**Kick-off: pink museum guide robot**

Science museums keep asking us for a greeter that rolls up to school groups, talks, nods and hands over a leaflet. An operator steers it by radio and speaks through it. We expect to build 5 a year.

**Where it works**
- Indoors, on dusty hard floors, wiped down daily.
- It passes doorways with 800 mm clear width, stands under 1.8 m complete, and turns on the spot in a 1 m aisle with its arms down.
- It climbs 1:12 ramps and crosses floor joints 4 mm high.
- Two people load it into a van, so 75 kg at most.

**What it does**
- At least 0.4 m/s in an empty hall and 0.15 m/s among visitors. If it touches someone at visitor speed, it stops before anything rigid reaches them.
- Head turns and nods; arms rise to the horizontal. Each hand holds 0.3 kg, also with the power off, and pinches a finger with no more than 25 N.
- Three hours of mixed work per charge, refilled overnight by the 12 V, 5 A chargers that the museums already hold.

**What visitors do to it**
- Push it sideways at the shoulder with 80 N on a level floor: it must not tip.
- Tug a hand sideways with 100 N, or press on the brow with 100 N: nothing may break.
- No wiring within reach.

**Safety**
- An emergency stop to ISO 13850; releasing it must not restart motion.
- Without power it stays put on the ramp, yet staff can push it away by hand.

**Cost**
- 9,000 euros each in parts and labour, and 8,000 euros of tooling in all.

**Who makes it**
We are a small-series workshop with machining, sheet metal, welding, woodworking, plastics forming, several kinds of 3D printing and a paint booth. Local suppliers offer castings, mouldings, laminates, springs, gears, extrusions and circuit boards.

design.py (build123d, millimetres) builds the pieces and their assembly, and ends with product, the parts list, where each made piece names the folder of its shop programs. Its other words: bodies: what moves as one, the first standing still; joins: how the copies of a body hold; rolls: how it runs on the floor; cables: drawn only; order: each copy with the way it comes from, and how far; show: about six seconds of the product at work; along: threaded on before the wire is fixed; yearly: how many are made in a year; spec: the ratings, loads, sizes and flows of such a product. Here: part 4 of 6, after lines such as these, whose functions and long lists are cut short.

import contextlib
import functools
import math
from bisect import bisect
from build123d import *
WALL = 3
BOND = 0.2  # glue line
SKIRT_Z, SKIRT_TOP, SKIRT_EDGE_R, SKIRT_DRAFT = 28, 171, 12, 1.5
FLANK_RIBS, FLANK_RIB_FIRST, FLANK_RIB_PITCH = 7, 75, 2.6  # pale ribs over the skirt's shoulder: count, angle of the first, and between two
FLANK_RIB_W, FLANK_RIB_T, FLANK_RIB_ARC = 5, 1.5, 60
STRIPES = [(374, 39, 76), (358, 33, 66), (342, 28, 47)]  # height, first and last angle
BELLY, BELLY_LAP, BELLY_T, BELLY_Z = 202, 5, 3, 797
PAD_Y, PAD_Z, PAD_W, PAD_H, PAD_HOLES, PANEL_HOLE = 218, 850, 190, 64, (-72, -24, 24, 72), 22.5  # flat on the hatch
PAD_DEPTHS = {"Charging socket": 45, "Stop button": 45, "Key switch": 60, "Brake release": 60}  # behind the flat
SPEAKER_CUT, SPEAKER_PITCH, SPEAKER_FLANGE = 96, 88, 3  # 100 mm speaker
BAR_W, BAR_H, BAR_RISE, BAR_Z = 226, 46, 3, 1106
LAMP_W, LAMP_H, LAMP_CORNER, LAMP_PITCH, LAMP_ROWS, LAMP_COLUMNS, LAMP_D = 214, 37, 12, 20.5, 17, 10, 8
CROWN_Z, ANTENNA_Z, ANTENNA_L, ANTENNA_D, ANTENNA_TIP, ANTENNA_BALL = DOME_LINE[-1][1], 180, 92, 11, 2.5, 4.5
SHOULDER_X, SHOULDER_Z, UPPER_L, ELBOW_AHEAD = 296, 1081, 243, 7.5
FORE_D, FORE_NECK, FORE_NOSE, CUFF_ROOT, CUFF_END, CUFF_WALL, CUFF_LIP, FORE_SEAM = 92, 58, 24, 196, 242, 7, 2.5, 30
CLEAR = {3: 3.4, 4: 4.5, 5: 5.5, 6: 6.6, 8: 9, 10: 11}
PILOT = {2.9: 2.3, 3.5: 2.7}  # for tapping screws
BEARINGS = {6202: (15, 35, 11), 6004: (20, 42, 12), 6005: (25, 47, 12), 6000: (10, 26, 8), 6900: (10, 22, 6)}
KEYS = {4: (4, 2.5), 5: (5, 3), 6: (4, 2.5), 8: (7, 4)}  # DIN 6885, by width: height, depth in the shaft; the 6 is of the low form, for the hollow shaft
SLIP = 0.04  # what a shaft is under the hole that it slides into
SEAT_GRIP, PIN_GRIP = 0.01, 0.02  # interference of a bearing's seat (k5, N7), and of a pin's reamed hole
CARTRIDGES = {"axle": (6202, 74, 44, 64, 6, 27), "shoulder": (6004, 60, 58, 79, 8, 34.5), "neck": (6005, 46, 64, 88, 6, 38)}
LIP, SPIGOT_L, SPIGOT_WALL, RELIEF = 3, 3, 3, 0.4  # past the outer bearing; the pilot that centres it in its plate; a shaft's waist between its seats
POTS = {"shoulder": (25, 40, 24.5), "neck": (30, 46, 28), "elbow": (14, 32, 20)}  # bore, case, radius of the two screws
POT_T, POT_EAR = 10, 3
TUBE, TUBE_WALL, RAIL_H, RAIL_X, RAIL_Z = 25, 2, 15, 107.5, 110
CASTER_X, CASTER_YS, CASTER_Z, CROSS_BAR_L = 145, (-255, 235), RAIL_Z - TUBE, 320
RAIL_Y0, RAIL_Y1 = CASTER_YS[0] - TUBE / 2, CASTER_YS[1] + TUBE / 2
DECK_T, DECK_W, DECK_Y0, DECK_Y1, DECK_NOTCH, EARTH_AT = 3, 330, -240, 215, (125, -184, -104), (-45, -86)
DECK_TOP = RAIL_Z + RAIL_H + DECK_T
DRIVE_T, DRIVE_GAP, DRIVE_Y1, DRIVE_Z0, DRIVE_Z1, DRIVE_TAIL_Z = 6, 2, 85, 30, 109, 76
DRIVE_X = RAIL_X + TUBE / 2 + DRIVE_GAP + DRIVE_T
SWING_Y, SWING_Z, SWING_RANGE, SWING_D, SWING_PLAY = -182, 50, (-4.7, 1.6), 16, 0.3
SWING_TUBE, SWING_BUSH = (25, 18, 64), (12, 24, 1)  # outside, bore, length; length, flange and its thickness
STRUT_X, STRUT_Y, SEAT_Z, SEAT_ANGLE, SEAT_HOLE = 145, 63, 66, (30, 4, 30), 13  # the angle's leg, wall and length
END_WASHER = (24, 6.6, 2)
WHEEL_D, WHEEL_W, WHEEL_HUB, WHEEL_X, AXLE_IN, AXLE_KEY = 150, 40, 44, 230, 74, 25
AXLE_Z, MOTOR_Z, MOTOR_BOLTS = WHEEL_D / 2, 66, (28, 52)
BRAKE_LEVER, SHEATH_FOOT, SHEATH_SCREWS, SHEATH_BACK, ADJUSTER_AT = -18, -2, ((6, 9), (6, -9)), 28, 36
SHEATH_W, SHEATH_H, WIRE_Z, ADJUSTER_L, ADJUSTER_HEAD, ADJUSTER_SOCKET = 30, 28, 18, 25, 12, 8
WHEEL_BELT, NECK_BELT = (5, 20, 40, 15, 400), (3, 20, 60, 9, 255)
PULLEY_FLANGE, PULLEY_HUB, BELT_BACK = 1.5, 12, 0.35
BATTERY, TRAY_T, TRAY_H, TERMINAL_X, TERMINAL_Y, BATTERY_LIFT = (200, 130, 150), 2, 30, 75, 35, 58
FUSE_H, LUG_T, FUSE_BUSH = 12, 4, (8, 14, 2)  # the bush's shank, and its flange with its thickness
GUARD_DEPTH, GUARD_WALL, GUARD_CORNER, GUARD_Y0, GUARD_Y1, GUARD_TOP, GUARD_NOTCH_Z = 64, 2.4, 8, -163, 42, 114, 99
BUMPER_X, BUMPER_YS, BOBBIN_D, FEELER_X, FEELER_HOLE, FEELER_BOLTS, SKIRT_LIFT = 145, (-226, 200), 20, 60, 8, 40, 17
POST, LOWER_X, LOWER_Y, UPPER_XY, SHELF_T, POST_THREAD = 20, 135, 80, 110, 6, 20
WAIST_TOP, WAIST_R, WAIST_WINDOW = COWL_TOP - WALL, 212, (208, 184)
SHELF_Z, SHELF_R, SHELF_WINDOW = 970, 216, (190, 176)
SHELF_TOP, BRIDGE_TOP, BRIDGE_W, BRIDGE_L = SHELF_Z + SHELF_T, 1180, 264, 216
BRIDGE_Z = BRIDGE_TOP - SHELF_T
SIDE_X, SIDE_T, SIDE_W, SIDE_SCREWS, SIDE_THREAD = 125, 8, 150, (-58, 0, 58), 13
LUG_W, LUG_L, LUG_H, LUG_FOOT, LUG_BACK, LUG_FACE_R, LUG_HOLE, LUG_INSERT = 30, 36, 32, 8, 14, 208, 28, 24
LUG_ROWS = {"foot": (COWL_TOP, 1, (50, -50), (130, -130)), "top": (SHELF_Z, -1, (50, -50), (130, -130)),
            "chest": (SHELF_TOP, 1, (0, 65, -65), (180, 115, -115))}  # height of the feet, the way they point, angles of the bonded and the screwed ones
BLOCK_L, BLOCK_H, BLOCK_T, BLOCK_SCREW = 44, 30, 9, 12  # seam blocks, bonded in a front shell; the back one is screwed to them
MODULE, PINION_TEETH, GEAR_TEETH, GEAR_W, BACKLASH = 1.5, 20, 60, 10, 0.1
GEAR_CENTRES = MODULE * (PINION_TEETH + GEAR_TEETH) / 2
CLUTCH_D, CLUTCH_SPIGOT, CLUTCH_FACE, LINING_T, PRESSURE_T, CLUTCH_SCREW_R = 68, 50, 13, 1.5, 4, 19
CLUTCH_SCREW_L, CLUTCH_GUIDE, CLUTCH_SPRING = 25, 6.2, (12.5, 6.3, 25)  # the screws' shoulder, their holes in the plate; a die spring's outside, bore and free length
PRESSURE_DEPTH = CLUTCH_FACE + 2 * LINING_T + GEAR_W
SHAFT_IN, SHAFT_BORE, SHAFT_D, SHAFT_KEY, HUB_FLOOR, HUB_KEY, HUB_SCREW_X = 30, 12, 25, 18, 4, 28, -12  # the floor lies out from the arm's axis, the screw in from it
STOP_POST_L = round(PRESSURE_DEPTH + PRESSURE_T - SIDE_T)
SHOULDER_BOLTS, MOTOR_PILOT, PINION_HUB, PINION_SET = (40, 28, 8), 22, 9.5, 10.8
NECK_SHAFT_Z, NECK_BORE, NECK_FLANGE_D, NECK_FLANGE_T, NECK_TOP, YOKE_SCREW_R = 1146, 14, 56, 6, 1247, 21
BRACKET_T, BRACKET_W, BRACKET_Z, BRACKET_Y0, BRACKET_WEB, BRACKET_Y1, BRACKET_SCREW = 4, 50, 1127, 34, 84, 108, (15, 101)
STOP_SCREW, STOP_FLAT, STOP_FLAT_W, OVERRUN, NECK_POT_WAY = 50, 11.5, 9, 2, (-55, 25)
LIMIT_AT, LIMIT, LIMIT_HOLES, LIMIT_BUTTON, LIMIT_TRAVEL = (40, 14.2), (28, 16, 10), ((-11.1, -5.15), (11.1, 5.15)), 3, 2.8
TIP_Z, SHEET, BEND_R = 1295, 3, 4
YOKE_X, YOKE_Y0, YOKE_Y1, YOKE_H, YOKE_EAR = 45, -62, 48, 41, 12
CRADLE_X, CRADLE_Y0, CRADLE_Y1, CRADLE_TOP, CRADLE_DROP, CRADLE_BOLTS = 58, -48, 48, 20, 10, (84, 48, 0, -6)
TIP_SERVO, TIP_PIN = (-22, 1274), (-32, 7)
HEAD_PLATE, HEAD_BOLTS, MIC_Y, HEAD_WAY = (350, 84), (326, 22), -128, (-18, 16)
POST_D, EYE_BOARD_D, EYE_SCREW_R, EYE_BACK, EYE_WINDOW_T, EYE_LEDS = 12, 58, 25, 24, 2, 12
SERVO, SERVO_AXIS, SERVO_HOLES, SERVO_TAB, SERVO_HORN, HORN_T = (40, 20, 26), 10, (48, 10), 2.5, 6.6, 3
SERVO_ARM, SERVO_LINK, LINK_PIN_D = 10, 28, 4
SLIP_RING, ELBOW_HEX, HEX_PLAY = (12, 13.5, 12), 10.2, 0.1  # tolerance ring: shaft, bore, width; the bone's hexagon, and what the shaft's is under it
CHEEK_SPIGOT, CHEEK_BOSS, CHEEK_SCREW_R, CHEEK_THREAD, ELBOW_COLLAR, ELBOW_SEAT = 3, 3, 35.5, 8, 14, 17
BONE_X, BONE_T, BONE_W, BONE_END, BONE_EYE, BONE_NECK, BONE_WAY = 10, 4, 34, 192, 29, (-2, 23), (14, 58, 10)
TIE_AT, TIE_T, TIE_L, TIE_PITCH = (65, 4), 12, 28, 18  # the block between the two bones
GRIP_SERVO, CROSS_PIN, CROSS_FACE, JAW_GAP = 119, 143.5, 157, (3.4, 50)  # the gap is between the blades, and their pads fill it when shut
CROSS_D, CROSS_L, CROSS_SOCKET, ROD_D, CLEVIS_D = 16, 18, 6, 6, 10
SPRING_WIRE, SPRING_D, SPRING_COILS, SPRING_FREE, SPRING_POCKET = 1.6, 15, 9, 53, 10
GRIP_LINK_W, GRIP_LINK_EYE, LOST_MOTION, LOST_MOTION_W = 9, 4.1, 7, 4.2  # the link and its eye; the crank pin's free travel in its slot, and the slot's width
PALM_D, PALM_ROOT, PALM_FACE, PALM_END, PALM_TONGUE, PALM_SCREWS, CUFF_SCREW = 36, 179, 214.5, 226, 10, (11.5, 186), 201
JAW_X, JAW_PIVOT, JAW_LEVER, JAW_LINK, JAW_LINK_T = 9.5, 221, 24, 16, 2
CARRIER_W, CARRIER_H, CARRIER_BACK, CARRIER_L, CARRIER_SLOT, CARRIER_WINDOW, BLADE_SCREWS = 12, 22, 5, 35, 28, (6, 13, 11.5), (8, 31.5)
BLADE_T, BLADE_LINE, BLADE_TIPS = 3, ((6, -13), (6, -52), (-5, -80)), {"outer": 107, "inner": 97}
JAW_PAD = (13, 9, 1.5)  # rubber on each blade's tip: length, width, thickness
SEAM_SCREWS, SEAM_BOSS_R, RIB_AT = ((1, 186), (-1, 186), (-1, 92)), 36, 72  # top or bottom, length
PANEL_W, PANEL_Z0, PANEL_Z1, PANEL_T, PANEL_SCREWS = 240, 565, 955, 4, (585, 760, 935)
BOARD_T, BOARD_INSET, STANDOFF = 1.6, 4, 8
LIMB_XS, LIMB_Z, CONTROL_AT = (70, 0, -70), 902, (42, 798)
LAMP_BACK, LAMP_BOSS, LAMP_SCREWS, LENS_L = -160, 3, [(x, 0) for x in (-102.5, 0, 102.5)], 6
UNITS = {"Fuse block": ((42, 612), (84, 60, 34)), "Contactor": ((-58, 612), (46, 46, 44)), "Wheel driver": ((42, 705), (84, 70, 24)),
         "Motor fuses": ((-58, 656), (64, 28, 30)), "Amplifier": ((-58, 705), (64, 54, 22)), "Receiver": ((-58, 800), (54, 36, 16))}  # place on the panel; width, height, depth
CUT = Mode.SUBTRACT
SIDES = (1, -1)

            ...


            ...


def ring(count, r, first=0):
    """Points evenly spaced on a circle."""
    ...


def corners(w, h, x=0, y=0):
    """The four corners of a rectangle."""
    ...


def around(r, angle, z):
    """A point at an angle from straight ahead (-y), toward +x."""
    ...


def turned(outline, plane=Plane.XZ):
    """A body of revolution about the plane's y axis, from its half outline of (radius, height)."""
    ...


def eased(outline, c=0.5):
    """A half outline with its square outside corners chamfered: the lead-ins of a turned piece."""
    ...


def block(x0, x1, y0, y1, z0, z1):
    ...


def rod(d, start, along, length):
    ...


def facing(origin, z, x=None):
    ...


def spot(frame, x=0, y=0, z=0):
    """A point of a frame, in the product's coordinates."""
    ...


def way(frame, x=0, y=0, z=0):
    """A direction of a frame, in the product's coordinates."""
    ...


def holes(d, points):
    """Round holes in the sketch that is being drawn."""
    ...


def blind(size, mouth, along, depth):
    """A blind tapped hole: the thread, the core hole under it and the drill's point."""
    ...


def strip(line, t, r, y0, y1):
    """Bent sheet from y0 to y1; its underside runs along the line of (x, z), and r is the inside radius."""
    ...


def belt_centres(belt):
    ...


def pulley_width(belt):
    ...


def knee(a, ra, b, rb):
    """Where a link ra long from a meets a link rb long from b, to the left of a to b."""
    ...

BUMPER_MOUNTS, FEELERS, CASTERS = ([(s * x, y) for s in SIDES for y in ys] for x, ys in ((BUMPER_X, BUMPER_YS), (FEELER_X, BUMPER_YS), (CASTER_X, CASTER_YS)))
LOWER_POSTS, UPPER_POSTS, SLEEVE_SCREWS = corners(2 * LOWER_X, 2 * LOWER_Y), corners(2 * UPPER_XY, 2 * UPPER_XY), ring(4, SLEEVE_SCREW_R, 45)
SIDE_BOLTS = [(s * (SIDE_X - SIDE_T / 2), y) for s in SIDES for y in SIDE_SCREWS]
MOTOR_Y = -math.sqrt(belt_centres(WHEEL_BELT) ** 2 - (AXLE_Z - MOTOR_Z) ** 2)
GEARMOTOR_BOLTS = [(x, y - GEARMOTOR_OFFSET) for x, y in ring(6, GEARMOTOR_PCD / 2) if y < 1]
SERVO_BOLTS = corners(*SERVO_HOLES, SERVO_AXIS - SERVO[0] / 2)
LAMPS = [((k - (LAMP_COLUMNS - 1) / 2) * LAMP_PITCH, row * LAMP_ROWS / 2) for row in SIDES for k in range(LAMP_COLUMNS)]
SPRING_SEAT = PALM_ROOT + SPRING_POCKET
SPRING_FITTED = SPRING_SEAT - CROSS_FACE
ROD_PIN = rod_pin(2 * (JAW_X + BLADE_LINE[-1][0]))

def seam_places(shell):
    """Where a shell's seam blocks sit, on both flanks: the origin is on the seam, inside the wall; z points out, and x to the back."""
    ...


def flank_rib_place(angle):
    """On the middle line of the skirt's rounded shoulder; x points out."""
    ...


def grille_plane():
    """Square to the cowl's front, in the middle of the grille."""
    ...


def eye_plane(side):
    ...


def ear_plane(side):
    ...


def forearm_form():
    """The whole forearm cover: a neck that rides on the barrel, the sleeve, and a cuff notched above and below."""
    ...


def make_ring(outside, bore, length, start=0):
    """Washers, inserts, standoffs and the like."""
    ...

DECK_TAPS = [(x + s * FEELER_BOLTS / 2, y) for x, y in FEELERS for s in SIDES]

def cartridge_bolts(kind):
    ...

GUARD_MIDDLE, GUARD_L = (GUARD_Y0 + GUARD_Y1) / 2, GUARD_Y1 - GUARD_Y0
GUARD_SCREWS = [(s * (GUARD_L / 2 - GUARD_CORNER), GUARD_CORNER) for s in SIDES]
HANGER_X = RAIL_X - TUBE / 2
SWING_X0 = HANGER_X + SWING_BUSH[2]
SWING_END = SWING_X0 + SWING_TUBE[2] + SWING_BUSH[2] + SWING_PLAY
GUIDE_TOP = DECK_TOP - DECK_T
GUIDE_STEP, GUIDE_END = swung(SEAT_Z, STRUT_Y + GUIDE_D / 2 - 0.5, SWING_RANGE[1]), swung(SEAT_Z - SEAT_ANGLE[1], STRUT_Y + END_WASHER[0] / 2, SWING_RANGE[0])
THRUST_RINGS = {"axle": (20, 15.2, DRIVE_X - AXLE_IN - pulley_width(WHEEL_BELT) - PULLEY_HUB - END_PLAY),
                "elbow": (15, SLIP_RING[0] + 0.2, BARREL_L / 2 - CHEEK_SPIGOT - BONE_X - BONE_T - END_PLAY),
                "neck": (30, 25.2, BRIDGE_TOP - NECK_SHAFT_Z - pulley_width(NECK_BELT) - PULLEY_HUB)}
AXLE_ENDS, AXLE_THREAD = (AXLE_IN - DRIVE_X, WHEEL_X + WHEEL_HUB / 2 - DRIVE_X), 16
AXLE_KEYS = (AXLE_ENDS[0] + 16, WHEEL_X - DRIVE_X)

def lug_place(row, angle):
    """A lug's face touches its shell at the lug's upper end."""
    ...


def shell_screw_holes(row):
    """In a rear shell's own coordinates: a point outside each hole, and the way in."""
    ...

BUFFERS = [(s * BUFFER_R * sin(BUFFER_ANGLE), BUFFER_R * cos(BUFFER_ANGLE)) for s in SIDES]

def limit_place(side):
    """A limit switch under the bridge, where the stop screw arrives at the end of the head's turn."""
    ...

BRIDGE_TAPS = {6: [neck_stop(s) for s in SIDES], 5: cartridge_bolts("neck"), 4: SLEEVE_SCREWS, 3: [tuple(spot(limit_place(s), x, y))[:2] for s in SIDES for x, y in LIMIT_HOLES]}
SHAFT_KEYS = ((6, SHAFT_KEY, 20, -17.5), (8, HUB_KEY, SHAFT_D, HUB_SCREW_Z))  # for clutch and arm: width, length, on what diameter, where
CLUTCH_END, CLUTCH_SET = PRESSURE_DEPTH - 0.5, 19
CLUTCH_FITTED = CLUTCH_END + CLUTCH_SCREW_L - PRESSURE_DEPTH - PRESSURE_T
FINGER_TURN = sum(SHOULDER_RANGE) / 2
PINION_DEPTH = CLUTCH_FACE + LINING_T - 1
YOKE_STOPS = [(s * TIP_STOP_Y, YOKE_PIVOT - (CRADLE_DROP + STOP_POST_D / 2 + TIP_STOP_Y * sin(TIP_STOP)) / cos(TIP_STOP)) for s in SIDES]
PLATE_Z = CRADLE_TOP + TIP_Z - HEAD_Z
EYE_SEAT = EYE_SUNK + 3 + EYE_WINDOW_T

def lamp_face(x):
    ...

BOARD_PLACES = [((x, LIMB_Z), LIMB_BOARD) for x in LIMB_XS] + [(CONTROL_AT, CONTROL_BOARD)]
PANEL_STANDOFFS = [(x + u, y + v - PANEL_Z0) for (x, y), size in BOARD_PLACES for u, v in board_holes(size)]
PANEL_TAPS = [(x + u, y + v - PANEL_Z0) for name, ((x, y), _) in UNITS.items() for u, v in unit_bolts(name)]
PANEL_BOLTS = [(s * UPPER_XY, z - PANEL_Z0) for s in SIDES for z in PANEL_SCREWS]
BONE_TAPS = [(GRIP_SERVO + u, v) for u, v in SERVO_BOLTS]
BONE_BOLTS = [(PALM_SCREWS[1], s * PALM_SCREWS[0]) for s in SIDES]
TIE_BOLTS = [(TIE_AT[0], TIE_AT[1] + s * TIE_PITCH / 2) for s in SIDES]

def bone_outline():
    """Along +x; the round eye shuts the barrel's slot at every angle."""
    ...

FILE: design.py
def make_bone():
    """The forearm's driven spar, which carries the servo, with its cable in the neck. With the second bone, 24 away, the tie and the palm it makes a frame:
    a sideways pull at the jaws' tips gives 1.2 MPa a newton at most."""
    with BuildPart() as p:
        with BuildSketch():
            add(bone_outline())
            RegularPolygon(ELBOW_HEX / 2, 6, major_radius=False, mode=CUT)
            with Locations((sum(BONE_WAY[:2]) / 2, BONE_WAY[2])):
                SlotOverall(BONE_WAY[1] - BONE_WAY[0], 4.5, mode=CUT)
            with Locations((GRIP_SERVO + SERVO_AXIS - SERVO[0] / 2, 0)):
                Rectangle(SERVO[0] + 0.6, SERVO[1] + 0.6, mode=CUT)
            holes(3, BONE_TAPS)
        extrude(amount=BONE_T)
    return p.part


def make_second_bone():
    """On the worm wheel's other side; its eye sits on the elbow shaft's round seat."""
    with BuildPart() as p:
        with BuildSketch():
            add(bone_outline())
            holes(ELBOW_SEAT, [(0, 0)])
        extrude(amount=BONE_T)
    return p.part


def make_bone_tie():
    """Screwed between the two bones, just outside the barrel."""
    with BuildPart() as p:
        Box(TIE_T, TIE_L, 2 * BONE_X)
        with Locations(*ring(2, TIE_PITCH / 2, 90)):
            Cylinder(2, 2 * BONE_X, mode=CUT)
    return p.part


CROSS_LINE = [(0, CROSS_SOCKET), (ROD_D / 2, CROSS_SOCKET), (ROD_D / 2, 0), (CROSS_D / 2, 0), (CROSS_D / 2, CROSS_L), (0, CROSS_L)]
CROSS_FLAT, CROSS_STEP = BONE_X - SERVO_HORN - HORN_T, CROSS_SOCKET + 2.5


def make_crosshead():
    """On the push rod's end: the spring's seat, and a flat for the servo's link."""
    with BuildPart() as p:
        add(turned(eased(CROSS_LINE, 0.3)))
        add([block(-10, CROSS_FLAT, -10, 10, CROSS_STEP, CROSS_L), rod(3, (0, 0, CROSS_FACE - CROSS_PIN), (1, 0, 0), CROSS_D), rod(3, (0, 0, CROSS_SOCKET / 2), (0, 1, 0), CROSS_D)], mode=CUT)
    return p.part


def make_grip_link():
    """It only pushes the jaws open. When they meet something, the crank's pin runs back in the slot, and the spring alone grips."""
    with BuildPart() as p:
        with BuildSketch():
            with Locations((SERVO_LINK / 2, 0)):
                SlotCenterToCenter(SERVO_LINK, GRIP_LINK_W)
            with Locations((-LOST_MOTION / 2, 0)):
                SlotCenterToCenter(LOST_MOTION, LOST_MOTION_W + 2 * SHEET)
                SlotCenterToCenter(LOST_MOTION, LOST_MOTION_W, mode=CUT)
            holes(GRIP_LINK_EYE, [(SERVO_LINK, 0)])
        extrude(amount=SHEET)
    return p.part


def grip_crank(lift):
    """The servo arm's pin as (length, y), with the rod pushed out by lift."""
    return knee((GRIP_SERVO, 0), SERVO_ARM, (CROSS_PIN + lift, 0), SERVO_LINK)


def grip_angle(lift):
    return math.degrees(math.atan2(grip_crank(lift).Y, grip_crank(lift).X - GRIP_SERVO))


ROD_END, CLEVIS_ROOT, CLEVIS_SLOT = CROSS_FACE - CROSS_SOCKET - ROD_PIN, PALM_END + 1.5 - ROD_PIN, 2 * JAW_LINK_T + 0.2
ROD_LINE = [(0, ROD_END), ((ROD_D - SLIP) / 2, ROD_END), ((ROD_D - SLIP) / 2, CLEVIS_ROOT), (CLEVIS_D / 2 - 0.1, CLEVIS_ROOT), (CLEVIS_D / 2 - 0.1, 4), (0, 4)]


def make_push_rod():
    """Its origin is the pin in its clevis."""
    with BuildPart() as p:
        add(turned(eased(ROD_LINE, 0.3)))
        add([block(-6, 6, -CLEVIS_SLOT / 2, CLEVIS_SLOT / 2, -3.5, 5), rod(3 - PIN_GRIP, (0, -6, 0), (0, 1, 0), 12)], mode=CUT)
    return p.part


def make_grip_spring():
    """Shuts the jaws with 62 to 82 N on the rod, and over 5 but under 20 N at the tips, whose rubber pads must hold 0.3 kg without power; drawn as its envelope"""
    return make_ring(SPRING_D, SPRING_D - 2 * SPRING_WIRE, SPRING_FITTED)


SPRING_ROOM = SPRING_D + 0.5
PALM_LINE = [(ROD_D / 2, -PALM_END), (PALM_D / 2, -PALM_END), (PALM_D / 2, -PALM_ROOT), (SPRING_ROOM / 2, -PALM_ROOT), (SPRING_ROOM / 2, -SPRING_SEAT), (ROD_D / 2, -SPRING_SEAT)]


def make_palm():
    """The gripper's round body, in the forearm's coordinates: a pocket for the spring, a flat for each bone, and a tongue for the jaws."""
    with BuildPart() as p:
        add(turned(eased(PALM_LINE)))
        add([block(-20, 20, y, y + 20, -PALM_END, -PALM_FACE) for y in (PALM_TONGUE / 2, -20 - PALM_TONGUE / 2)], mode=CUT)
        add([block(x, x + 10, -20, 20, -BONE_END - 0.5, -PALM_ROOT) for x in (BONE_X, -10 - BONE_X)], mode=CUT)
        add([rod(4.1, (s * JAW_X, -10, -JAW_PIVOT), (0, 1, 0), 20) for s in SIDES], mode=CUT)
        add([rod(4, (BONE_X, y, -s), (-1, 0, 0), 2 * BONE_X) for s, y in BONE_BOLTS], mode=CUT)
        add([blind(4, (s * PALM_D / 2, 0, -CUFF_SCREW), (-s, 0, 0), 10) for s in SIDES], mode=CUT)
    return p.part


def make_jaw_carrier():
    """A fork on the palm's tongue; its origin is the pivot, and the blade lies on +x."""
    with BuildPart() as p:
        with BuildSketch(Plane.XZ):
            with Locations((0, CARRIER_BACK)):
                Rectangle(CARRIER_W, CARRIER_BACK + CARRIER_L, align=(Align.CENTER, Align.MAX))
            with Locations((0, -CARRIER_WINDOW[2])):
                RectangleRounded(*CARRIER_WINDOW[:2], 2, mode=CUT)
            holes(4 - PIN_GRIP, [(0, 0)])
            holes(3 - PIN_GRIP, [(0, -JAW_LEVER)])
        extrude(amount=CARRIER_H / 2, both=True)
        with BuildSketch(Plane.YZ):
            with Locations((0, -CARRIER_SLOT)):
                RectangleRounded(PALM_TONGUE + 0.1, 50, 2.5, align=(Align.CENTER, Align.MIN))
            with Locations(*[(s * BLADE_SCREWS[0], -BLADE_SCREWS[1]) for s in SIDES]):
                Circle(1.5)
        extrude(amount=CARRIER_W, both=True, mode=CUT)
    return p.part


def blade_line(kind):
    return [*BLADE_LINE, (BLADE_LINE[-1][0], -BLADE_TIPS[kind])]


def make_blade(kind):
    """The outer jaw is a broad leaf with a toothed tip; the inner one a narrow finger."""
    root, tip, w = BLADE_LINE[0][1], -BLADE_TIPS[kind], CARRIER_H / 2 + 1
    if kind == "outer":
        teeth = [point for k in (3, 2, 1) for point in ((4 + 1.5 * k, tip + 6 * k), (1.5 + 1.5 * k, tip + 6 * k - 3))]
        edge = [(w, root), (w, BLADE_LINE[-1][1] - 5), *teeth, (4, tip + 1), (3, tip)]
    else:
        edge = [(w, root), (w, -CARRIER_L - 3), (5, -CARRIER_L - 10), (5, tip + 2), (3, tip)]
    with BuildPart() as p:
        add(strip(blade_line(kind), BLADE_T, BEND_R, -w, w))
        with BuildSketch(Plane.YZ):
            Polygon(*[(-y, z) for y, z in edge], *edge[::-1], align=None)
            holes(CLEAR[3], [(s * BLADE_SCREWS[0], -BLADE_SCREWS[1]) for s in SIDES])
        extrude(amount=20, both=True, mode=Mode.INTERSECT)
    return p.part

def make_jaw_pad():
    """Rubber on the inside of a blade's tip, which is x = 0; it grips a leaflet better than bare steel."""
    length, width, t = JAW_PAD
    with BuildPart() as p:
        Box(t, width, length, align=(Align.MAX, Align.CENTER, Align.MIN))
    return p.part


def seam_plane(side):
    """The forearm cover's parting, with x along the seam to the top and z toward the half that is nearer the body."""
    return Plane((0, 0, 0), x_dir=(-side * sin(FORE_SEAM), -cos(FORE_SEAM), 0), z_dir=(-side * cos(FORE_SEAM), sin(FORE_SEAM), 0))


def seam_screws(side):
    plane = seam_plane(side)
    return [plane.x_dir * (up * SEAM_BOSS_R) + Vector(0, 0, -s) for up, s in SEAM_SCREWS]


CUFF_SEAT, SEAM_GRIP = 24.5, 4


def make_forearm_half(side, inner):
    """Three screws draw the halves shut round the palm, one pins the outer half to it, and a rib in each rests on a bone."""
    plane = seam_plane(side)
    out = plane.z_dir * (1 if inner else -1)
    with BuildPart() as p:
        add([rod(9, at, out, 30) for at in seam_screws(side)])
        rib = block(BONE_X + BONE_T + 0.1, 50, -BONE_W / 2 + 2, BONE_W / 2 - 2, -RIB_AT - 3, -RIB_AT)
        add([rib, rib.mirror(Plane.YZ)])
        add(block(0, BONE_X + BONE_T + 14, -6, 6, -RIB_AT - 3, -RIB_AT), mode=CUT)
        add(rod(FORE_D - 4, (0, 0, 0), (0, 0, -1), CUFF_END), mode=Mode.INTERSECT)
        add(forearm_form())
        split(bisect_by=Plane((0, 0, 0), z_dir=out))
        for at in seam_screws(side):
            add([rod(CLEAR[3], at, out, 9), rod(6.5, at + out * SEAM_GRIP, out, 40)] if inner else rod(PILOT[2.9], at, out, 11), mode=CUT)
        if not inner:
            add([rod(CLEAR[4], (0, 0, -CUFF_SCREW), (side, 0, 0), 30), rod(7.6, (side * CUFF_SEAT, 0, -CUFF_SCREW), (side, 0, 0), 30)], mode=CUT)
    return p.part


# ---------------------------------------------------------------- where each copy goes, in the order of assembly
PLACES, JOINS, STEPS, DROP_STOPS = {}, [], [[]], {}
UP, DOWN, AHEAD, BEHIND = Vector(0, 0, 1), Vector(0, 0, -1), Vector(0, -1, 0), Vector(0, 1, 0)
HERE, HALF_TURN, FLIP = Location(), Rot(0, 0, 180), Rot(180, 0, 0)
SIDE = {1: "left", -1: "right"}
SCREW_NAMES = {"ISO4762": "Cap screw M", "ISO7380": "Button screw M", "ISO10642": "Countersunk screw M", "ISO4026": "Set screw M", "TAPPING": "Tapping screw "}


def listed(vector):
    return [round(v, 4) + 0 for v in vector]


def put(copies, source, travel=30, **how):
    """A step of assembly; copies that come the same way, one after another, share it."""
    step, now = {"put": copies, **({"from": listed(source), "travel": travel} if source else {}), **how}, STEPS[-1]
    kind = lambda s: {name.rsplit("-", 1)[0] for name in s.get("put", [])}
    if now and len(copies) == 1 and kind(now[-1]) == kind(step) and {**now[-1], "put": 0} == {**step, "put": 0}:
        now[-1]["put"] += copies
    else:
        now.append(step)


def fit(body, piece, *places, source=1, unit=(), **how):
    """Puts copies on a body. source: where they come from, or 1 or -1 along their own z; unit: (body, piece, turn) of the parts that come with each."""
    names = []
    for at in places:
        step = []
        for owner, part, *turn in ((body, piece), *unit):
            PLACES.setdefault(part, []).append((owner, at * Rot(0, 0, sum(turn))))
            step.append(f"{part}-{len(PLACES[part])}")
        names.append(step[0])
        put(step, way(at, z=source) if source in (1, -1) else source, **how)
    return names


def last(piece):
    return f"{piece}-{len(PLACES[piece])}"


def join(kind, copies, host):
    JOINS.extend([copy, host, kind] for copy in copies)


def spread(frame, points, z=0, flip=False):
    return [frame * Pos(x, y, z) * (FLIP if flip else HERE) for x, y in points]


def screws(body, d, length, *places, standard="ISO4762", travel=0):
    return fit(body, f"{SCREW_NAMES[standard]}{d}x{length}", *places, travel=travel or length + (12 if standard == "ISO4026" else 2))


def washered(body, d, length, *places, **how):
    """Cap screws, each with its washer."""
    fit(body, f"Washer M{d}", *places, **(how or {"travel": 10}))
    return screws(body, d, length, *[at * Pos(0, 0, {5: 1, 6: 1.6}[d]) for at in places])


@contextlib.contextmanager
def bench(name, source, travel, **how):
    """What is put together aside, and then comes in as one."""
    STEPS.append([])
    yield
    done = STEPS.pop()
    STEPS[-1].append({"group": name, "steps": done})
    put(["@" + name], source, travel, **how)


def bearing(number, at, fixed, turning, host, source, travel=25):
    fit(fixed, f"Bearing {number} outer", at, source=source, travel=travel, unit=[(turning, f"Bearing {number} inner")])
    join("press", [last(f"Bearing {number} outer")], host)
    return last(f"Bearing {number} inner")


def cartridge(kind, at, fixed, turning, name):
    """Housing, two bearings and their spacer, piloted in the plate at the frame's origin and screwed to it; gives the inner rings."""
    number, depth, _, _, flange, _ = CARTRIDGES[kind]
    width, title = BEARINGS[number][2], kind.capitalize()
    with bench(f"{name} cartridge", way(at, z=1), 40):
        housing, = fit(fixed, f"{title} housing", at)
        rings = [bearing(number, at * Pos(0, 0, depth - width), fixed, turning, housing, 1)]
        fit(turning, f"{title} spacer", at * Pos(0, 0, width), source=-1, travel=depth)
        rings.append(bearing(number, at, fixed, turning, housing, -1))
    screws(fixed, 5, 2 * flange, *spread(at, cartridge_bolts(kind), flange))
    return rings


def pot(kind, at, fixed, turning):
    fit(fixed, f"{kind.capitalize()} pot", at, unit=[(turning, f"{kind.capitalize()} pot rotor")])
    screws(fixed, 3, 8, *spread(at, ring(2, POTS[kind][2], 90), POT_EAR))
    return last(f"{kind.capitalize()} pot rotor")


def key(body, shaft, width, length, d, z):
    fit(body, f"Key {width}x{length}", shaft * facing((d / 2 - KEYS[width][1], 0, z), (1, 0, 0), (0, 0, 1)), travel=10)


def radial(frame, r, z):
    """A screw's place on a frame's +x side."""
    return frame * facing((r, 0, z), (1, 0, 0))


def sideways(side, x, y, z):
    """z points outward on that side, and y up."""
    return facing((side * x, y, z), (side, 0, 0), (0, side, 0))


def build_chassis():
    with bench("weldment", UP, 100):  # MIG welded, then powder coated
        rails = fit("base", "Side rail", *[facing((s * RAIL_X, (RAIL_Y0 + RAIL_Y1) / 2, RAIL_Z + RAIL_H / 2), BEHIND, (1, 0, 0)) for s in SIDES], source=UP)
        bars = fit("base", "Cross bar", *[sideways(1, 0, y, CASTER_Z + TUBE / 2) for y in CASTER_YS], source=DOWN)
        hangers = fit("base", "Hanger", *[sideways(1, s * (HANGER_X - DRIVE_T / 2) - DRIVE_T / 2, SWING_Y, SWING_Z) for s in SIDES], source=DOWN, travel=40)
        deck, = fit("base", "Deck", Pos(0, 0, DECK_TOP - DECK_T))
        tray = fit("base", "Battery tray", Pos(0, 0, DECK_TOP) * Rot(0, 0, 90))
        tray += fit("base", "Battery stop", *[facing((s * (BATTERY[0] / 2 + 0.5), 0, DECK_TOP), (0, -s, 0), (s, 0, 0)) for s in SIDES], source=UP)
    for rail, hanger in zip(rails, hangers):
        join("weld", [*bars, hanger, deck], rail)
    join("weld", tray, deck)
    fit("base", "Lower post", *spread(HERE, LOWER_POSTS, DECK_TOP))
    screws("base", 8, 20, *spread(HERE, LOWER_POSTS, DECK_TOP - DECK_T, True))
    for (x, y), name in CASTER_NAMES.items():
        fit("base", "Caster stem", Pos(x, y, CASTER_Z), source=DOWN, travel=50, unit=[(name, "Caster fork"), (f"{name} wheel", "Caster wheel")])
    fit("base", "Lock nut M10", *spread(HERE, CASTERS, RAIL_Z))
    fit("base", "Bobbin", *spread(HERE, BUMPER_MOUNTS, DECK_TOP))
    fit("base", "Nut M6", *spread(HERE, BUMPER_MOUNTS, DECK_TOP - DECK_T, True))
    fit("base", "Swing shaft", sideways(1, 0, SWING_Y, SWING_Z), travel=280)
    for s in SIDES:
        build_swing_arm(s)
        build_wheel_drive(s)
    for s in SIDES:
        guard = sideways(s, DRIVE_X - DRIVE_T - GUARD_DEPTH, GUARD_MIDDLE, DRIVE_Z0)
        fit(SWING[s], "Belt guard", guard, source=None, path=[[s * (4 - GUARD_DEPTH), 0, 0], [0, 0, -100]])
        screws(SWING[s], 5, GUARD_DEPTH + DRIVE_T, *spread(guard, GUARD_SCREWS, 0, True))
    fit("base", "Cable lug", EARTH)  # on a spot left bare
    screws("base", 6, 16, EARTH * Pos(0, 0, LUG_T))
    fit("base", "Nut M6", EARTH * Pos(0, 0, -DECK_T) * FLIP)
    fit("base", "Bumper switch", *spread(HERE, FEELERS, DECK_TOP))
    screws("base", 3, 6, *spread(HERE, DECK_TAPS, DECK_TOP + 3))


def build_battery():
    """It goes in from behind, under the waist shelf, while the cowl's back is off; the minus lead is joined last."""
    battery, = fit("base", "Battery", Pos(0, 0, DECK_TOP + TRAY_T), source=None, path=[[0, 0, BATTERY_LIFT], [0, 450, 0]])
    strap = fit("base", "Battery strap", Pos(0, 0, DECK_TOP), source=None, in_place="tied")
    join("tie", strap, battery)
    join("tie", strap, last("Deck"))
    plus, minus = (Pos(s * TERMINAL_X, TERMINAL_Y, BATTERY_TOP + 4) for s in SIDES)
    fit("base", "Main fuse", plus)
    fit("base", "Fuse bush", plus * Pos(0, 0, FUSE_H))
    head = plus * Pos(0, 0, FUSE_H + FUSE_BUSH[2])
    screw, = screws("base", 6, 25, head)
    join("press", fit("base", "Terminal boot", head), screw)
    fit("base", "Cable lug", minus)
    screws("base", 6, 12, minus * Pos(0, 0, LUG_T))


def build_swing_arm(s):
    """The spring is shut in on its guide on the bench; then the arm slides onto the shaft, and the guide under the deck."""
    arm, tube, strut = SWING[s], sideways(s, SWING_X0, SWING_Y, SWING_Z), Pos(s * STRUT_X, STRUT_Y, 0)
    with bench(arm, Vector(s, 0, 0), 80):
        with bench(f"{arm} weldment", UP, 30):  # MIG welded, then powder coated
            plate, = fit(arm, "Drive plate", sideways(1, s * (DRIVE_X - DRIVE_T / 2) - DRIVE_T / 2, 0, AXLE_Z))
            hub, = fit(arm, "Swing tube", tube, travel=50)
            seat, = fit(arm, "Spring seat", facing((s * DRIVE_X, STRUT_Y, SEAT_Z), (0, s, 0), (s, 0, 0)), source=Vector(s, 0, 0))
        join("weld", [hub, seat], plate)
        join("press", fit(arm, "Swing bush", tube * FLIP, tube * Pos(0, 0, SWING_TUBE[2])), hub)
        fit("base", "Wheel spring", strut * Pos(0, 0, SEAT_Z))
        fit("base", "Spring guide", strut * Pos(0, 0, GUIDE_TOP), travel=90)
        end = strut * Pos(0, 0, GUIDE_END) * FLIP
        DROP_STOPS[s], = fit("base", "End washer", end)
        screws("base", 5, 12, end * Pos(0, 0, END_WASHER[2]))
    end = sideways(s, SWING_END, SWING_Y, SWING_Z)
    fit("base", "End washer", end)
    screws("base", 6, 16, end * Pos(0, 0, END_WASHER[2]))
    screws("base", 5, 12, strut * Pos(0, 0, DECK_TOP))


def build_wheel_drive(s):
    arm, wheel, motor, width = SWING[s], f"{SIDE[s]} wheel", f"{SIDE[s]} wheel motor", pulley_width(WHEEL_BELT)
    at, drive = sideways(s, DRIVE_X, 0, AXLE_Z), sideways(s, DRIVE_X, MOTOR_Y, MOTOR_Z)
    rings = cartridge("axle", at, arm, wheel, wheel)
    join("press", rings, fit(wheel, "Axle", at, travel=135)[0])
    fit(wheel, "Axle thrust ring", at * Pos(0, 0, -THRUST_RINGS["axle"][2]), source=-1, travel=60)
    for z in AXLE_KEYS:
        key(wheel, at, 5, AXLE_KEY, 15, z)
    fit(wheel, "Wheel pulley", at * Pos(0, 0, AXLE_ENDS[0]), source=-1, travel=40)
    fit(wheel, "Wheel", at * Pos(0, 0, WHEEL_X - DRIVE_X), travel=50)
    ends = [at * Pos(0, 0, AXLE_ENDS[0]) * FLIP, at * Pos(0, 0, AXLE_ENDS[1])]
    fit(wheel, "End washer", *ends)
    screws(wheel, 6, 16, *[end * Pos(0, 0, END_WASHER[2]) for end in ends])
    fit(arm, f"{SIDE[s].capitalize()} wheel motor", drive, travel=60, unit=[(motor, f"{SIDE[s].capitalize()} wheel motor shaft")])
    washered(arm, 6, 20, *spread(drive, corners(*MOTOR_BOLTS), -DRIVE_T, True), source=None, path=[[-s * GUARD_DEPTH, 0, 0], [0, 0, -100]])
    pulley = drive * Pos(0, 0, AXLE_ENDS[0])
    key(motor, drive, 4, AXLE_KEY, 12, AXLE_KEYS[0])
    fit(motor, "Motor pulley", pulley, source=-1, travel=40)
    screws(motor, 4, 5, radial(pulley, 12.5, width + PULLEY_HUB / 2), standard="ISO4026")  # on the key; it only keeps the pulley from sliding
    belt = facing(spot(at, z=AXLE_ENDS[0] + PULLEY_FLANGE + 0.5), (s, 0, 0), (0, MOTOR_Y, MOTOR_Z - AXLE_Z))
    fit(arm, "Wheel belt", belt, source=None, in_place="wound")  # endless: slipped over the flanges before the motor is drawn back
    fit(arm, "Sheath bracket", BRAKE[s])
    screws(arm, 4, 8, *spread(BRAKE[s], SHEATH_SCREWS, SHEET))
    with bench(f"{SIDE[s]} adjuster", BEHIND, ADJUSTER_L):
        fit(arm, "Cable adjuster", radial(BRAKE[s], ADJUSTER_AT, WIRE_Z))
        fit(arm, "Nut M6", radial(BRAKE[s], SHEATH_BACK, WIRE_Z), source=-1)


def lugs(row, back):
    """Screws a row's front lugs, which the shell is bonded to, or its back ones, which have inserts, to their shelf."""
    places = [lug_place(row, a) for a in LUG_ROWS[row][2 + back]]
    names = [] if back else fit("base", "Lug", *places)
    for k, at in enumerate(places * back):
        with bench(f"{row} lug {k + 1}", way(at, z=1), 30):
            lug, = fit("base", "Lug", at)
            join("press", fit("base", "Insert M5", radial(at, -0.1, LUG_INSERT)), lug)  # knurled, and melted in
    screws("base", 5, 16, *[at * Pos(-LUG_HOLE, 0, LUG_FOOT) for at in places], travel=45)
    return names


def seam_blocks(shell, host):
    for k, at in enumerate(seam_places(shell)):
        with bench(f"{shell} block {k + 1}", way(at, z=-1), 15):
            seam, = fit("base", "Seam block", at)
            join("press", fit("base", "Insert M5", at * Pos(BLOCK_SCREW, 0, -0.7)), seam)  # knurled, and melted in
        join("glue", [seam], host)


def seam_buttons(shell):
    screws("base", 5, 10, *[at * Pos(BLOCK_SCREW, 0, WALL + BOND) for at in seam_places(shell)], standard="ISO7380")


def shell_screws(row):
    screws("base", 5, 10, *[HALF_TURN * facing(at + inward * 0.92, -inward) for at, inward in shell_screw_holes(row)], standard="ISO7380")


def bumper_cams(y, host):
    join("glue", fit("base", "Bumper cam", *[Pos(s * FEELER_X, y, SKIRT_TOP - WALL - BOND / 2) for s in SIDES], source=-1), host)


def build_base_shells():
    with bench("skirt", None, 0, path=[[0, 0, SKIRT_LIFT], [0, -420, 0]]):
        skirt, = fit("base", "Skirt", HERE)  # floats on the bobbins, and trips a switch when it is pushed; one body with the base
        join("glue", fit("base", "Nose patch", HERE, source=AHEAD), skirt)
        for at in [flank_rib_place(s * (FLANK_RIB_FIRST + k * FLANK_RIB_PITCH)) for s in SIDES for k in range(FLANK_RIBS)]:
            join("glue", fit("base", "Flank rib", at, source=way(at, cos(FLANK_RIB_ARC / 2), 0, sin(FLANK_RIB_ARC / 2)), travel=10), skirt)
        bumper_cams(BUMPER_YS[0], skirt)
        seam_blocks("skirt", skirt)
    with bench("skirt back", None, 0, path=[[0, 0, SKIRT_LIFT], [0, 200, 0]]):
        bumper_cams(BUMPER_YS[1], fit("base", "Skirt back", HERE)[0])
    seam_buttons("skirt")
    washered("base", 6, 12, *spread(HERE, BUMPER_MOUNTS, SKIRT_TOP))
    with bench("waist", UP, 30):
        fit("base", "Waist shelf", Pos(0, 0, WAIST_TOP - SHELF_T))
        fit("base", "Upper post", *spread(HERE, UPPER_POSTS, WAIST_TOP))
        screws("base", 8, 20, *spread(HERE, UPPER_POSTS, WAIST_TOP - SHELF_T, True))
    screws("base", 8, 20, *spread(HERE, LOWER_POSTS, WAIST_TOP))
    with bench("cowl", AHEAD, 420):
        cowl, = fit("base", "Cowl", HERE)
        join("glue", fit("base", "Grille", HERE, source=grille_plane().z_dir), cowl)
        for row, level in enumerate(("Top", "Middle", "Low")):
            for s in SIDES:
                join("glue", fit("base", f"{level} stripe {SIDE[s]}", HERE, source=around(1, s * sum(STRIPES[row][1:]) / 2, 0.5).normalized()), cowl)
        seam_blocks("cowl", cowl)


def build_panel():
    face = PANEL * Pos(0, -PANEL_Z0, PANEL_T)
    with bench("panel", BEHIND, 100):
        panel, = fit("base", "Panel", PANEL)
        join("press", fit("base", "Standoff", *spread(PANEL, PANEL_STANDOFFS), source=-1), panel)  # self-clinching
        for (xy, _), piece in zip(BOARD_PLACES, ["Limb board"] * len(LIMB_XS) + ["Control board"]):
            fit("base", piece, face * Pos(*xy, STANDOFF - PANEL_T))
        screws("base", 3, 6, *spread(PANEL, PANEL_STANDOFFS, STANDOFF + BOARD_T))
        for name, (xy, _) in UNITS.items():
            fit("base", name, face * Pos(*xy))
        screws("base", 4, 8, *spread(PANEL, PANEL_TAPS, PANEL_T + 3))
    screws("base", 5, 16, *spread(PANEL, PANEL_BOLTS, PANEL_T))


def build_shoulder(s):
    """The side plate with its drive. The keyways lie under the arm, and the stop finger stands upright in the middle of the swing."""
    arm, motor, at = f"{SIDE[s]} upper arm", f"{SIDE[s]} shoulder motor", sideways(s, SIDE_X, 0, SHOULDER_Z)
    shaft = ARM[s] * facing((s * (SIDE_X - SHOULDER_X), 0, 0), (s, 0, 0), DOWN)
    clutch, drive = shaft * FLIP, at * Pos(0, -GEAR_CENTRES, 0)
    with bench(f"{SIDE[s]} shoulder", UP, 60):
        fit("base", "Side plate", at * Pos(0, 0, -SIDE_T))
        rings = cartridge("shoulder", at, "base", arm, f"{SIDE[s]} shoulder")
        rings.append(pot("shoulder", at * Pos(0, 0, CARTRIDGES["shoulder"][1] + LIP), "base", arm))
        join("press", rings, fit(arm, "Shoulder shaft", shaft, travel=110)[0])
        fit("base", "Shoulder motor", drive, unit=[(motor, "Shoulder motor shaft")])
        screws("base", 4, 16, *spread(drive, corners(*SHOULDER_BOLTS), -SIDE_T, True))
        pinion = drive * FLIP * Pos(0, 0, PINION_DEPTH)
        fit(motor, "Shoulder pinion", pinion)
        screws(motor, 5, 6, *[radial(pinion * Rot(0, 0, turn), r, PINION_SET - PINION_DEPTH) for turn, r in ((0, 9.5), (90, 10))], standard="ISO4026")
        key(arm, shaft, *SHAFT_KEYS[0])
        fit(arm, "Clutch hub", clutch)
        screws(arm, 5, 12, radial(clutch * HALF_TURN, 22, CLUTCH_SET), standard="ISO4026")
        fit(arm, "Clutch lining", clutch * Pos(0, 0, CLUTCH_FACE))
        fit(arm, "Shoulder gear", at * FLIP * Pos(0, 0, CLUTCH_FACE + LINING_T) * Rot(0, 0, 180 / GEAR_TEETH))  # slips when the arm is forced; one body with it
        fit(arm, "Clutch lining", clutch * Pos(0, 0, PRESSURE_DEPTH - LINING_T))
        finger = ARM[s] * facing((s * (SIDE_X - SHOULDER_X - PRESSURE_DEPTH - PRESSURE_T * (s > 0)), 0, 0), (1, 0, 0), (0, -sin(FINGER_TURN), cos(FINGER_TURN)))
        fit(arm, "Pressure plate", finger, source=way(clutch, z=1))
        bolts = spread(clutch, ring(4, CLUTCH_SCREW_R, 45), PRESSURE_DEPTH + PRESSURE_T)
        fit(arm, "Clutch spring", *bolts)  # drawn as its envelope
        fit(arm, "Clutch screw", *[bolt * Pos(0, 0, CLUTCH_FITTED - CLUTCH_SCREW_L) for bolt in bolts], travel=40)
        for foot in spread(at, BUFFERS, -SIDE_T, True):
            post, = fit("base", "Stop post", foot)
            join("glue", fit("base", "Stop sleeve", foot), post)
            screws("base", 6, STOP_POST_L + SIDE_T, foot * Pos(0, 0, STOP_POST_L))
        join("press", fit(arm, "Cable bush 12", clutch * Pos(0, 0, SHAFT_IN)), last("Shoulder shaft"))


def build_bridge():
    top, width = Pos(0, 0, BRIDGE_TOP), pulley_width(NECK_BELT)
    with bench("bridge", UP, 130):
        fit("base", "Bridge", Pos(0, 0, BRIDGE_Z))
        rings = cartridge("neck", top, "base", "neck", "neck")
        rings.append(pot("neck", top * Pos(0, 0, CARTRIDGES["neck"][1] + LIP), "base", "neck"))
        join("press", rings, fit("neck", "Neck shaft", top, travel=100)[0])
        fit("neck", "Neck thrust ring", top * Pos(0, 0, -THRUST_RINGS["neck"][2]), source=-1, travel=40)
        for s in SIDES:
            fit("base", "Limit switch", limit_place(s), source=-1, unit=[(f"{SIDE[s]} limit", "Limit switch button")])
        join("press", fit("base", "Cable bush 14", Pos(*NECK_POT_WAY, BRIDGE_TOP)), last("Bridge"))
        join("press", fit("neck", "Cable bush 14", Pos(0, 0, NECK_SHAFT_Z) * FLIP), last("Neck shaft"))
        screws("base", 3, 14, *[at for s in SIDES for at in spread(limit_place(s), LIMIT_HOLES, 0, True)])
        pulley = Pos(0, 0, NECK_SHAFT_Z) * Rot(0, 0, -90)
        fit("neck", "Neck pulley", pulley, source=-1)
        screws("neck", 8, STOP_SCREW, radial(pulley, STOP_FLAT + STOP_SCREW, width + PULLEY_HUB / 2))
        feet = spread(HERE, BRIDGE_TAPS[6], BRIDGE_Z, True)
        fit("base", "Stop post", *feet)
        washered("base", 6, STOP_POST_L + SIDE_T, *[foot * Pos(0, 0, STOP_POST_L) for foot in feet])
        drive = facing((0, belt_centres(NECK_BELT), BRACKET_Z), DOWN, (-1, 0, 0))
        with bench("neck motor", DOWN, 40):
            fit("base", "Neck bracket", Pos(0, 0, BRACKET_Z) * Rot(0, 0, 90))
            fit("base", "Neck motor", drive, unit=[("neck motor", "Neck motor shaft", -90)])
            screws("base", 3, 8, *spread(drive, GEARMOTOR_BOLTS, -BRACKET_T, True))
            small = drive * Pos(0, 0, BRACKET_Z - NECK_SHAFT_Z - width) * Rot(0, 0, -90)
            fit("neck motor", "Neck motor pulley", small, source=-1)
            screws("neck motor", 4, 5, radial(small, 7.5, width + PULLEY_HUB / 2), standard="ISO4026")
        screws("base", 4, 10, *spread(top, [(s * BRACKET_SCREW[0], BRACKET_SCREW[1]) for s in SIDES]))
        fit("base", "Neck belt", Pos(0, 0, NECK_SHAFT_Z + PULLEY_FLANGE + 0.5) * Rot(0, 0, 90), source=None, in_place="wound")  # endless, as the wheels'
    screws("base", 5, 16, *spread(top, SIDE_BOLTS))


def build_torso():
    bonded = lugs("foot", False)
    build_panel()
    fit("base", "Chest shelf", Pos(0, 0, SHELF_Z))
    screws("base", 8, 20, *spread(HERE, UPPER_POSTS, SHELF_TOP))
    bonded += lugs("top", False) + lugs("top", True)
    chest_lugs = lugs("chest", False) + lugs("chest", True)
    for s in SIDES:
        build_shoulder(s)
    screws("base", 5, 16, *spread(HERE, SIDE_BOLTS, SHELF_Z, True))
    build_bridge()
    fit("base", "Neck sleeve", Pos(0, 0, BRIDGE_TOP), travel=80)
    screws("base", 4, 10, *spread(HERE, SLEEVE_SCREWS, BRIDGE_TOP + 3))
    with bench("column front", AHEAD, 400):
        column, = fit("base", "Column front", HERE, source=AHEAD)
        join("glue", fit("base", "Belly panel", BELLY_AT, source=-1), column)
        fit("base", "Speaker cover", BELLY_AT * Pos(0, 0, BELLY_T))
        fit("base", "Speaker", BELLY_AT * FLIP)
        screws("base", 3.5, 13, *spread(BELLY_AT, corners(SPEAKER_PITCH, SPEAKER_PITCH), -SPEAKER_FLANGE, True), standard="TAPPING")
        seam_blocks("column", column)
    join("glue", bonded, column)
    with bench("chest front", AHEAD, 260):
        chest, = fit("base", "Chest front", HERE, source=AHEAD)
        join("glue", fit("base", "Chest trim", HERE, source=AHEAD) + fit("base", "Chin rib", HERE, source=AHEAD), chest)
        panel, = fit("base", "Lamp panel", Pos(0, 0, BAR_Z), source=BEHIND, travel=210)
        join("glue", [panel], chest)
        for colour, row in (("Amber", LAMPS[:LAMP_COLUMNS]), ("Red", LAMPS[LAMP_COLUMNS:])):
            join("glue", fit("base", f"{colour} lens", *[facing((x, lamp_face(x) - 1.5, BAR_Z + z), AHEAD) for x, z in row]), panel)
        fit("base", "Lamp board", LAMP_AT, source=-1)
        screws("base", 2.9, 9.5, *spread(LAMP_AT, LAMP_SCREWS, 0, True), standard="TAPPING")
        seam_blocks("chest", chest)
    join("glue", chest_lugs, chest)
    fit("base", "Chest back", HALF_TURN, source=BEHIND, travel=260)
    shell_screws("chest")
    seam_buttons("chest")


def build_hatch():
    fit("base", "Cowl back", HERE, source=BEHIND, travel=260)
    seam_buttons("cowl")
    lugs("foot", True)
    with bench("hatch", BEHIND, 320):
        fit("base", "Rear hatch", HALF_TURN, source=BEHIND)
        for (piece, depth), x in zip(PAD_DEPTHS.items(), PAD_HOLES):
            fit("base", piece, facing((x, PAD_Y, PAD_Z), BEHIND), travel=depth + 5)
            fit("base", "Ring nut", facing((x, PAD_Y - WALL, PAD_Z), AHEAD), travel=depth + 5)
    shell_screws("foot")
    shell_screws("top")
    seam_buttons("column")


def build_head():
    yoke, servo = Pos(0, 0, NECK_TOP), sideways(1, YOKE_X, *TIP_SERVO)
    pin = spot(TIP, CRADLE_X, *TIP_PIN)
    with bench("gimbal", UP, 60):
        fit("neck", "Yoke", yoke)
        fit("neck", "Servo", servo, unit=[("tip crank", "Servo arm", math.degrees(math.atan2(CRANK.Y - TIP_SERVO[1], CRANK.X - TIP_SERVO[0])))])
        screws("neck", 3, 6, *spread(servo, SERVO_BOLTS, SERVO_TAB))
        for y, z in YOKE_STOPS:
            foot = yoke * sideways(-1, YOKE_X, y, z)
            fit("neck", "Stop post", foot)
            screws("neck", 6, 35, foot * Pos(0, 0, STOP_POST_L))
            fit("neck", "Lock nut M6", foot * Pos(0, 0, -SHEET) * FLIP, travel=12)
        with bench("cradle", UP, 50):
            cradle, = fit("head", "Cradle", TIP)
            join("press", fit("head", "Tip bush", *[TIP * sideways(s, YOKE_X, 0, 0) for s in SIDES], source=-1), cradle)
            fit("tip link", "Servo link", facing((LINK_X + 0.2, CRANK.X, CRANK.Y), (1, 0, 0), (0, pin.Y - CRANK.X, pin.Z - CRANK.Y)), source=-1)
            fit("head", "Link screw", facing(pin, (-1, 0, 0)))
        fit("neck", "Shim pack", *[sideways(s, YOKE_X, 0, TIP_Z) for s in SIDES], source=BEHIND, travel=40)
        fit("neck", "Pivot screw", *[sideways(s, YOKE_X, 0, TIP_Z) for s in SIDES])
        fit("neck", "Lock nut M5", *[sideways(s, YOKE_X - SHEET, 0, TIP_Z) * FLIP for s in SIDES], travel=10)
        fit("tip crank", "Link screw", sideways(1, LINK_X, CRANK.X, CRANK.Y))
    screws("neck", 4, 8, *spread(yoke, ring(4, YOKE_SCREW_R, 45), SHEET), travel=80)
    plate = HEAD * Pos(0, 0, PLATE_Z)
    with bench("bowl", way(HEAD, z=1), 80):
        bowl, = fit("head", "Head bowl", HEAD)
        for turn in (HERE, HALF_TURN):
            bracket, = fit("head", "Head bracket", HEAD * turn)
            join("glue", [bracket], bowl)
            join("press", fit("head", "Insert M4", *spread(plate * turn, corners(*HEAD_BOLTS)[:2])), bracket)  # knurled, and melted in
        with bench("head plate", way(HEAD, z=1), 60):
            fit("head", "Head plate", plate)
            fit("head", "Crown post", plate * Pos(0, 0, SHEET))
            screws("head", 5, 12, plate * FLIP)
            fit("head", "Microphone", plate * Pos(0, MIC_Y, 0), source=-1)
            screws("head", 3, 8, plate * Pos(0, MIC_Y, SHEET))
        screws("head", 4, 10, *spread(plate, corners(*HEAD_BOLTS), SHEET))
    screws("head", 3, 6, *spread(plate, corners(*CRADLE_BOLTS), SHEET))
    with bench("dome", way(HEAD, z=1), 180):
        dome, = fit("head", "Head dome", HEAD)
        for s in SIDES:
            eye = HEAD * Location(eye_plane(s))
            socket, = fit("head", f"Eye socket {SIDE[s]}", eye)
            join("glue", [socket], dome)
            join("glue", fit("head", "Eye window", eye * Pos(0, 0, -EYE_SEAT)), socket)
            fit("head", "Eye board", eye * Pos(0, 0, -EYE_BACK - BOARD_T), source=-1)
            screws("head", 2.9, 9.5, *spread(eye, ring(2, EYE_SCREW_R), -EYE_BACK - BOARD_T, True), standard="TAPPING")
            join("glue", fit("head", "Ear pod", HEAD * Location(ear_plane(s))), dome)
        join("glue", fit("head", "Crest", HEAD), dome)
    fit("head", "Antenna", HEAD * Pos(0, 0, ANTENNA_Z), travel=35)  # an ornament that holds the dome; the receiver has its own aerial

def build_gripper(s):
    """The forearm's two bones with palm, jaws, push rod and servo."""
    side, at = SIDE[s], FORE[s]
    fore, slide, crank = f"{side} forearm", f"{side} push rod", f"{side} gripper crank"
    fit(fore, "Palm", at)
    with bench(f"{side} push rod", way(at, z=-1), 85):
        push, = fit(slide, "Push rod", at * Pos(0, 0, -ROD_PIN) * FLIP)
        for j, kind in ((s, "outer"), (-s, "inner")):
            fit(f"{side} {kind} link", "Jaw link", at * facing((0, j * 0.05, -ROD_PIN), (0, j, 0), (j * JAW_X, 0, ROD_PIN - JAW_PIVOT - JAW_LEVER)), source=way(at, x=j))
        join("press", fit(slide, "Pin 3x10", at * facing((0, -5, -ROD_PIN), (0, 1, 0))), push)
    fit(slide, "Grip spring", at * Pos(0, 0, -SPRING_SEAT), travel=45)
    cross = at * Pos(0, 0, -CROSS_FACE)
    fit(slide, "Crosshead", cross)
    screws(slide, 3, 5, radial(cross * Rot(0, 0, 90), 5 + (ROD_D - SLIP) / 2, CROSS_SOCKET / 2), standard="ISO4026")
    for j, kind in ((s, "outer"), (-s, "inner")):
        jaw, pivot = f"{side} {kind} jaw", at * Pos(j * JAW_X, 0, -JAW_PIVOT) * (HERE if j > 0 else HALF_TURN)
        carrier, = fit(jaw, "Jaw carrier", pivot, source=way(pivot, x=1))
        for d, z in ((4, 0), (3, -JAW_LEVER)):
            join("press", fit(jaw, f"Pin {d}x22", pivot * facing((0, -CARRIER_H / 2, z), (0, 1, 0))), carrier)
        blade, = fit(jaw, f"{kind.capitalize()} blade", pivot, source=way(pivot, x=1))
        screws(jaw, 3, 10, *[pivot * facing((CARRIER_W / 2 + BLADE_T, k * BLADE_SCREWS[0], -BLADE_SCREWS[1]), (1, 0, 0)) for k in SIDES])
        join("glue", fit(jaw, "Jaw pad", pivot * Pos(BLADE_LINE[-1][0] - BOND / 2, 0, 2 - BLADE_TIPS["inner"]), source=way(at, z=-1)), blade)
    bone = at * facing((BONE_X, 0, 0), (1, 0, 0), DOWN)
    fit(fore, "Bone", bone)
    fit(fore, "Bone tie", bone * Pos(*TIE_AT, -BONE_X), source=-1)
    screws(fore, 4, 12, *spread(bone, BONE_BOLTS + TIE_BOLTS, BONE_T))
    servo, pin = bone * Pos(GRIP_SERVO, 0, 0) * FLIP, grip_crank(0)
    fit(fore, "Servo", servo, unit=[(crank, "Servo arm", -grip_angle(0))])
    screws(fore, 3, 6, *spread(servo, SERVO_BOLTS, SERVO_TAB))
    fit(f"{side} gripper link", "Grip link", at * facing((CROSS_FLAT - 0.2, pin.Y, -pin.X), (-1, 0, 0), (0, -pin.Y, pin.X - CROSS_PIN)))
    fit(crank, "Link screw", at * facing((CROSS_FLAT, pin.Y, -pin.X), (-1, 0, 0)))
    fit(slide, "Link screw", at * facing((CROSS_FLAT, 0, -CROSS_PIN), (-1, 0, 0)))
    second = bone * Pos(0, 0, -2 * BONE_X - BONE_T)
    fit(fore, "Second bone", second, source=-1)
    screws(fore, 4, 12, *spread(second, BONE_BOLTS + TIE_BOLTS, 0, True))
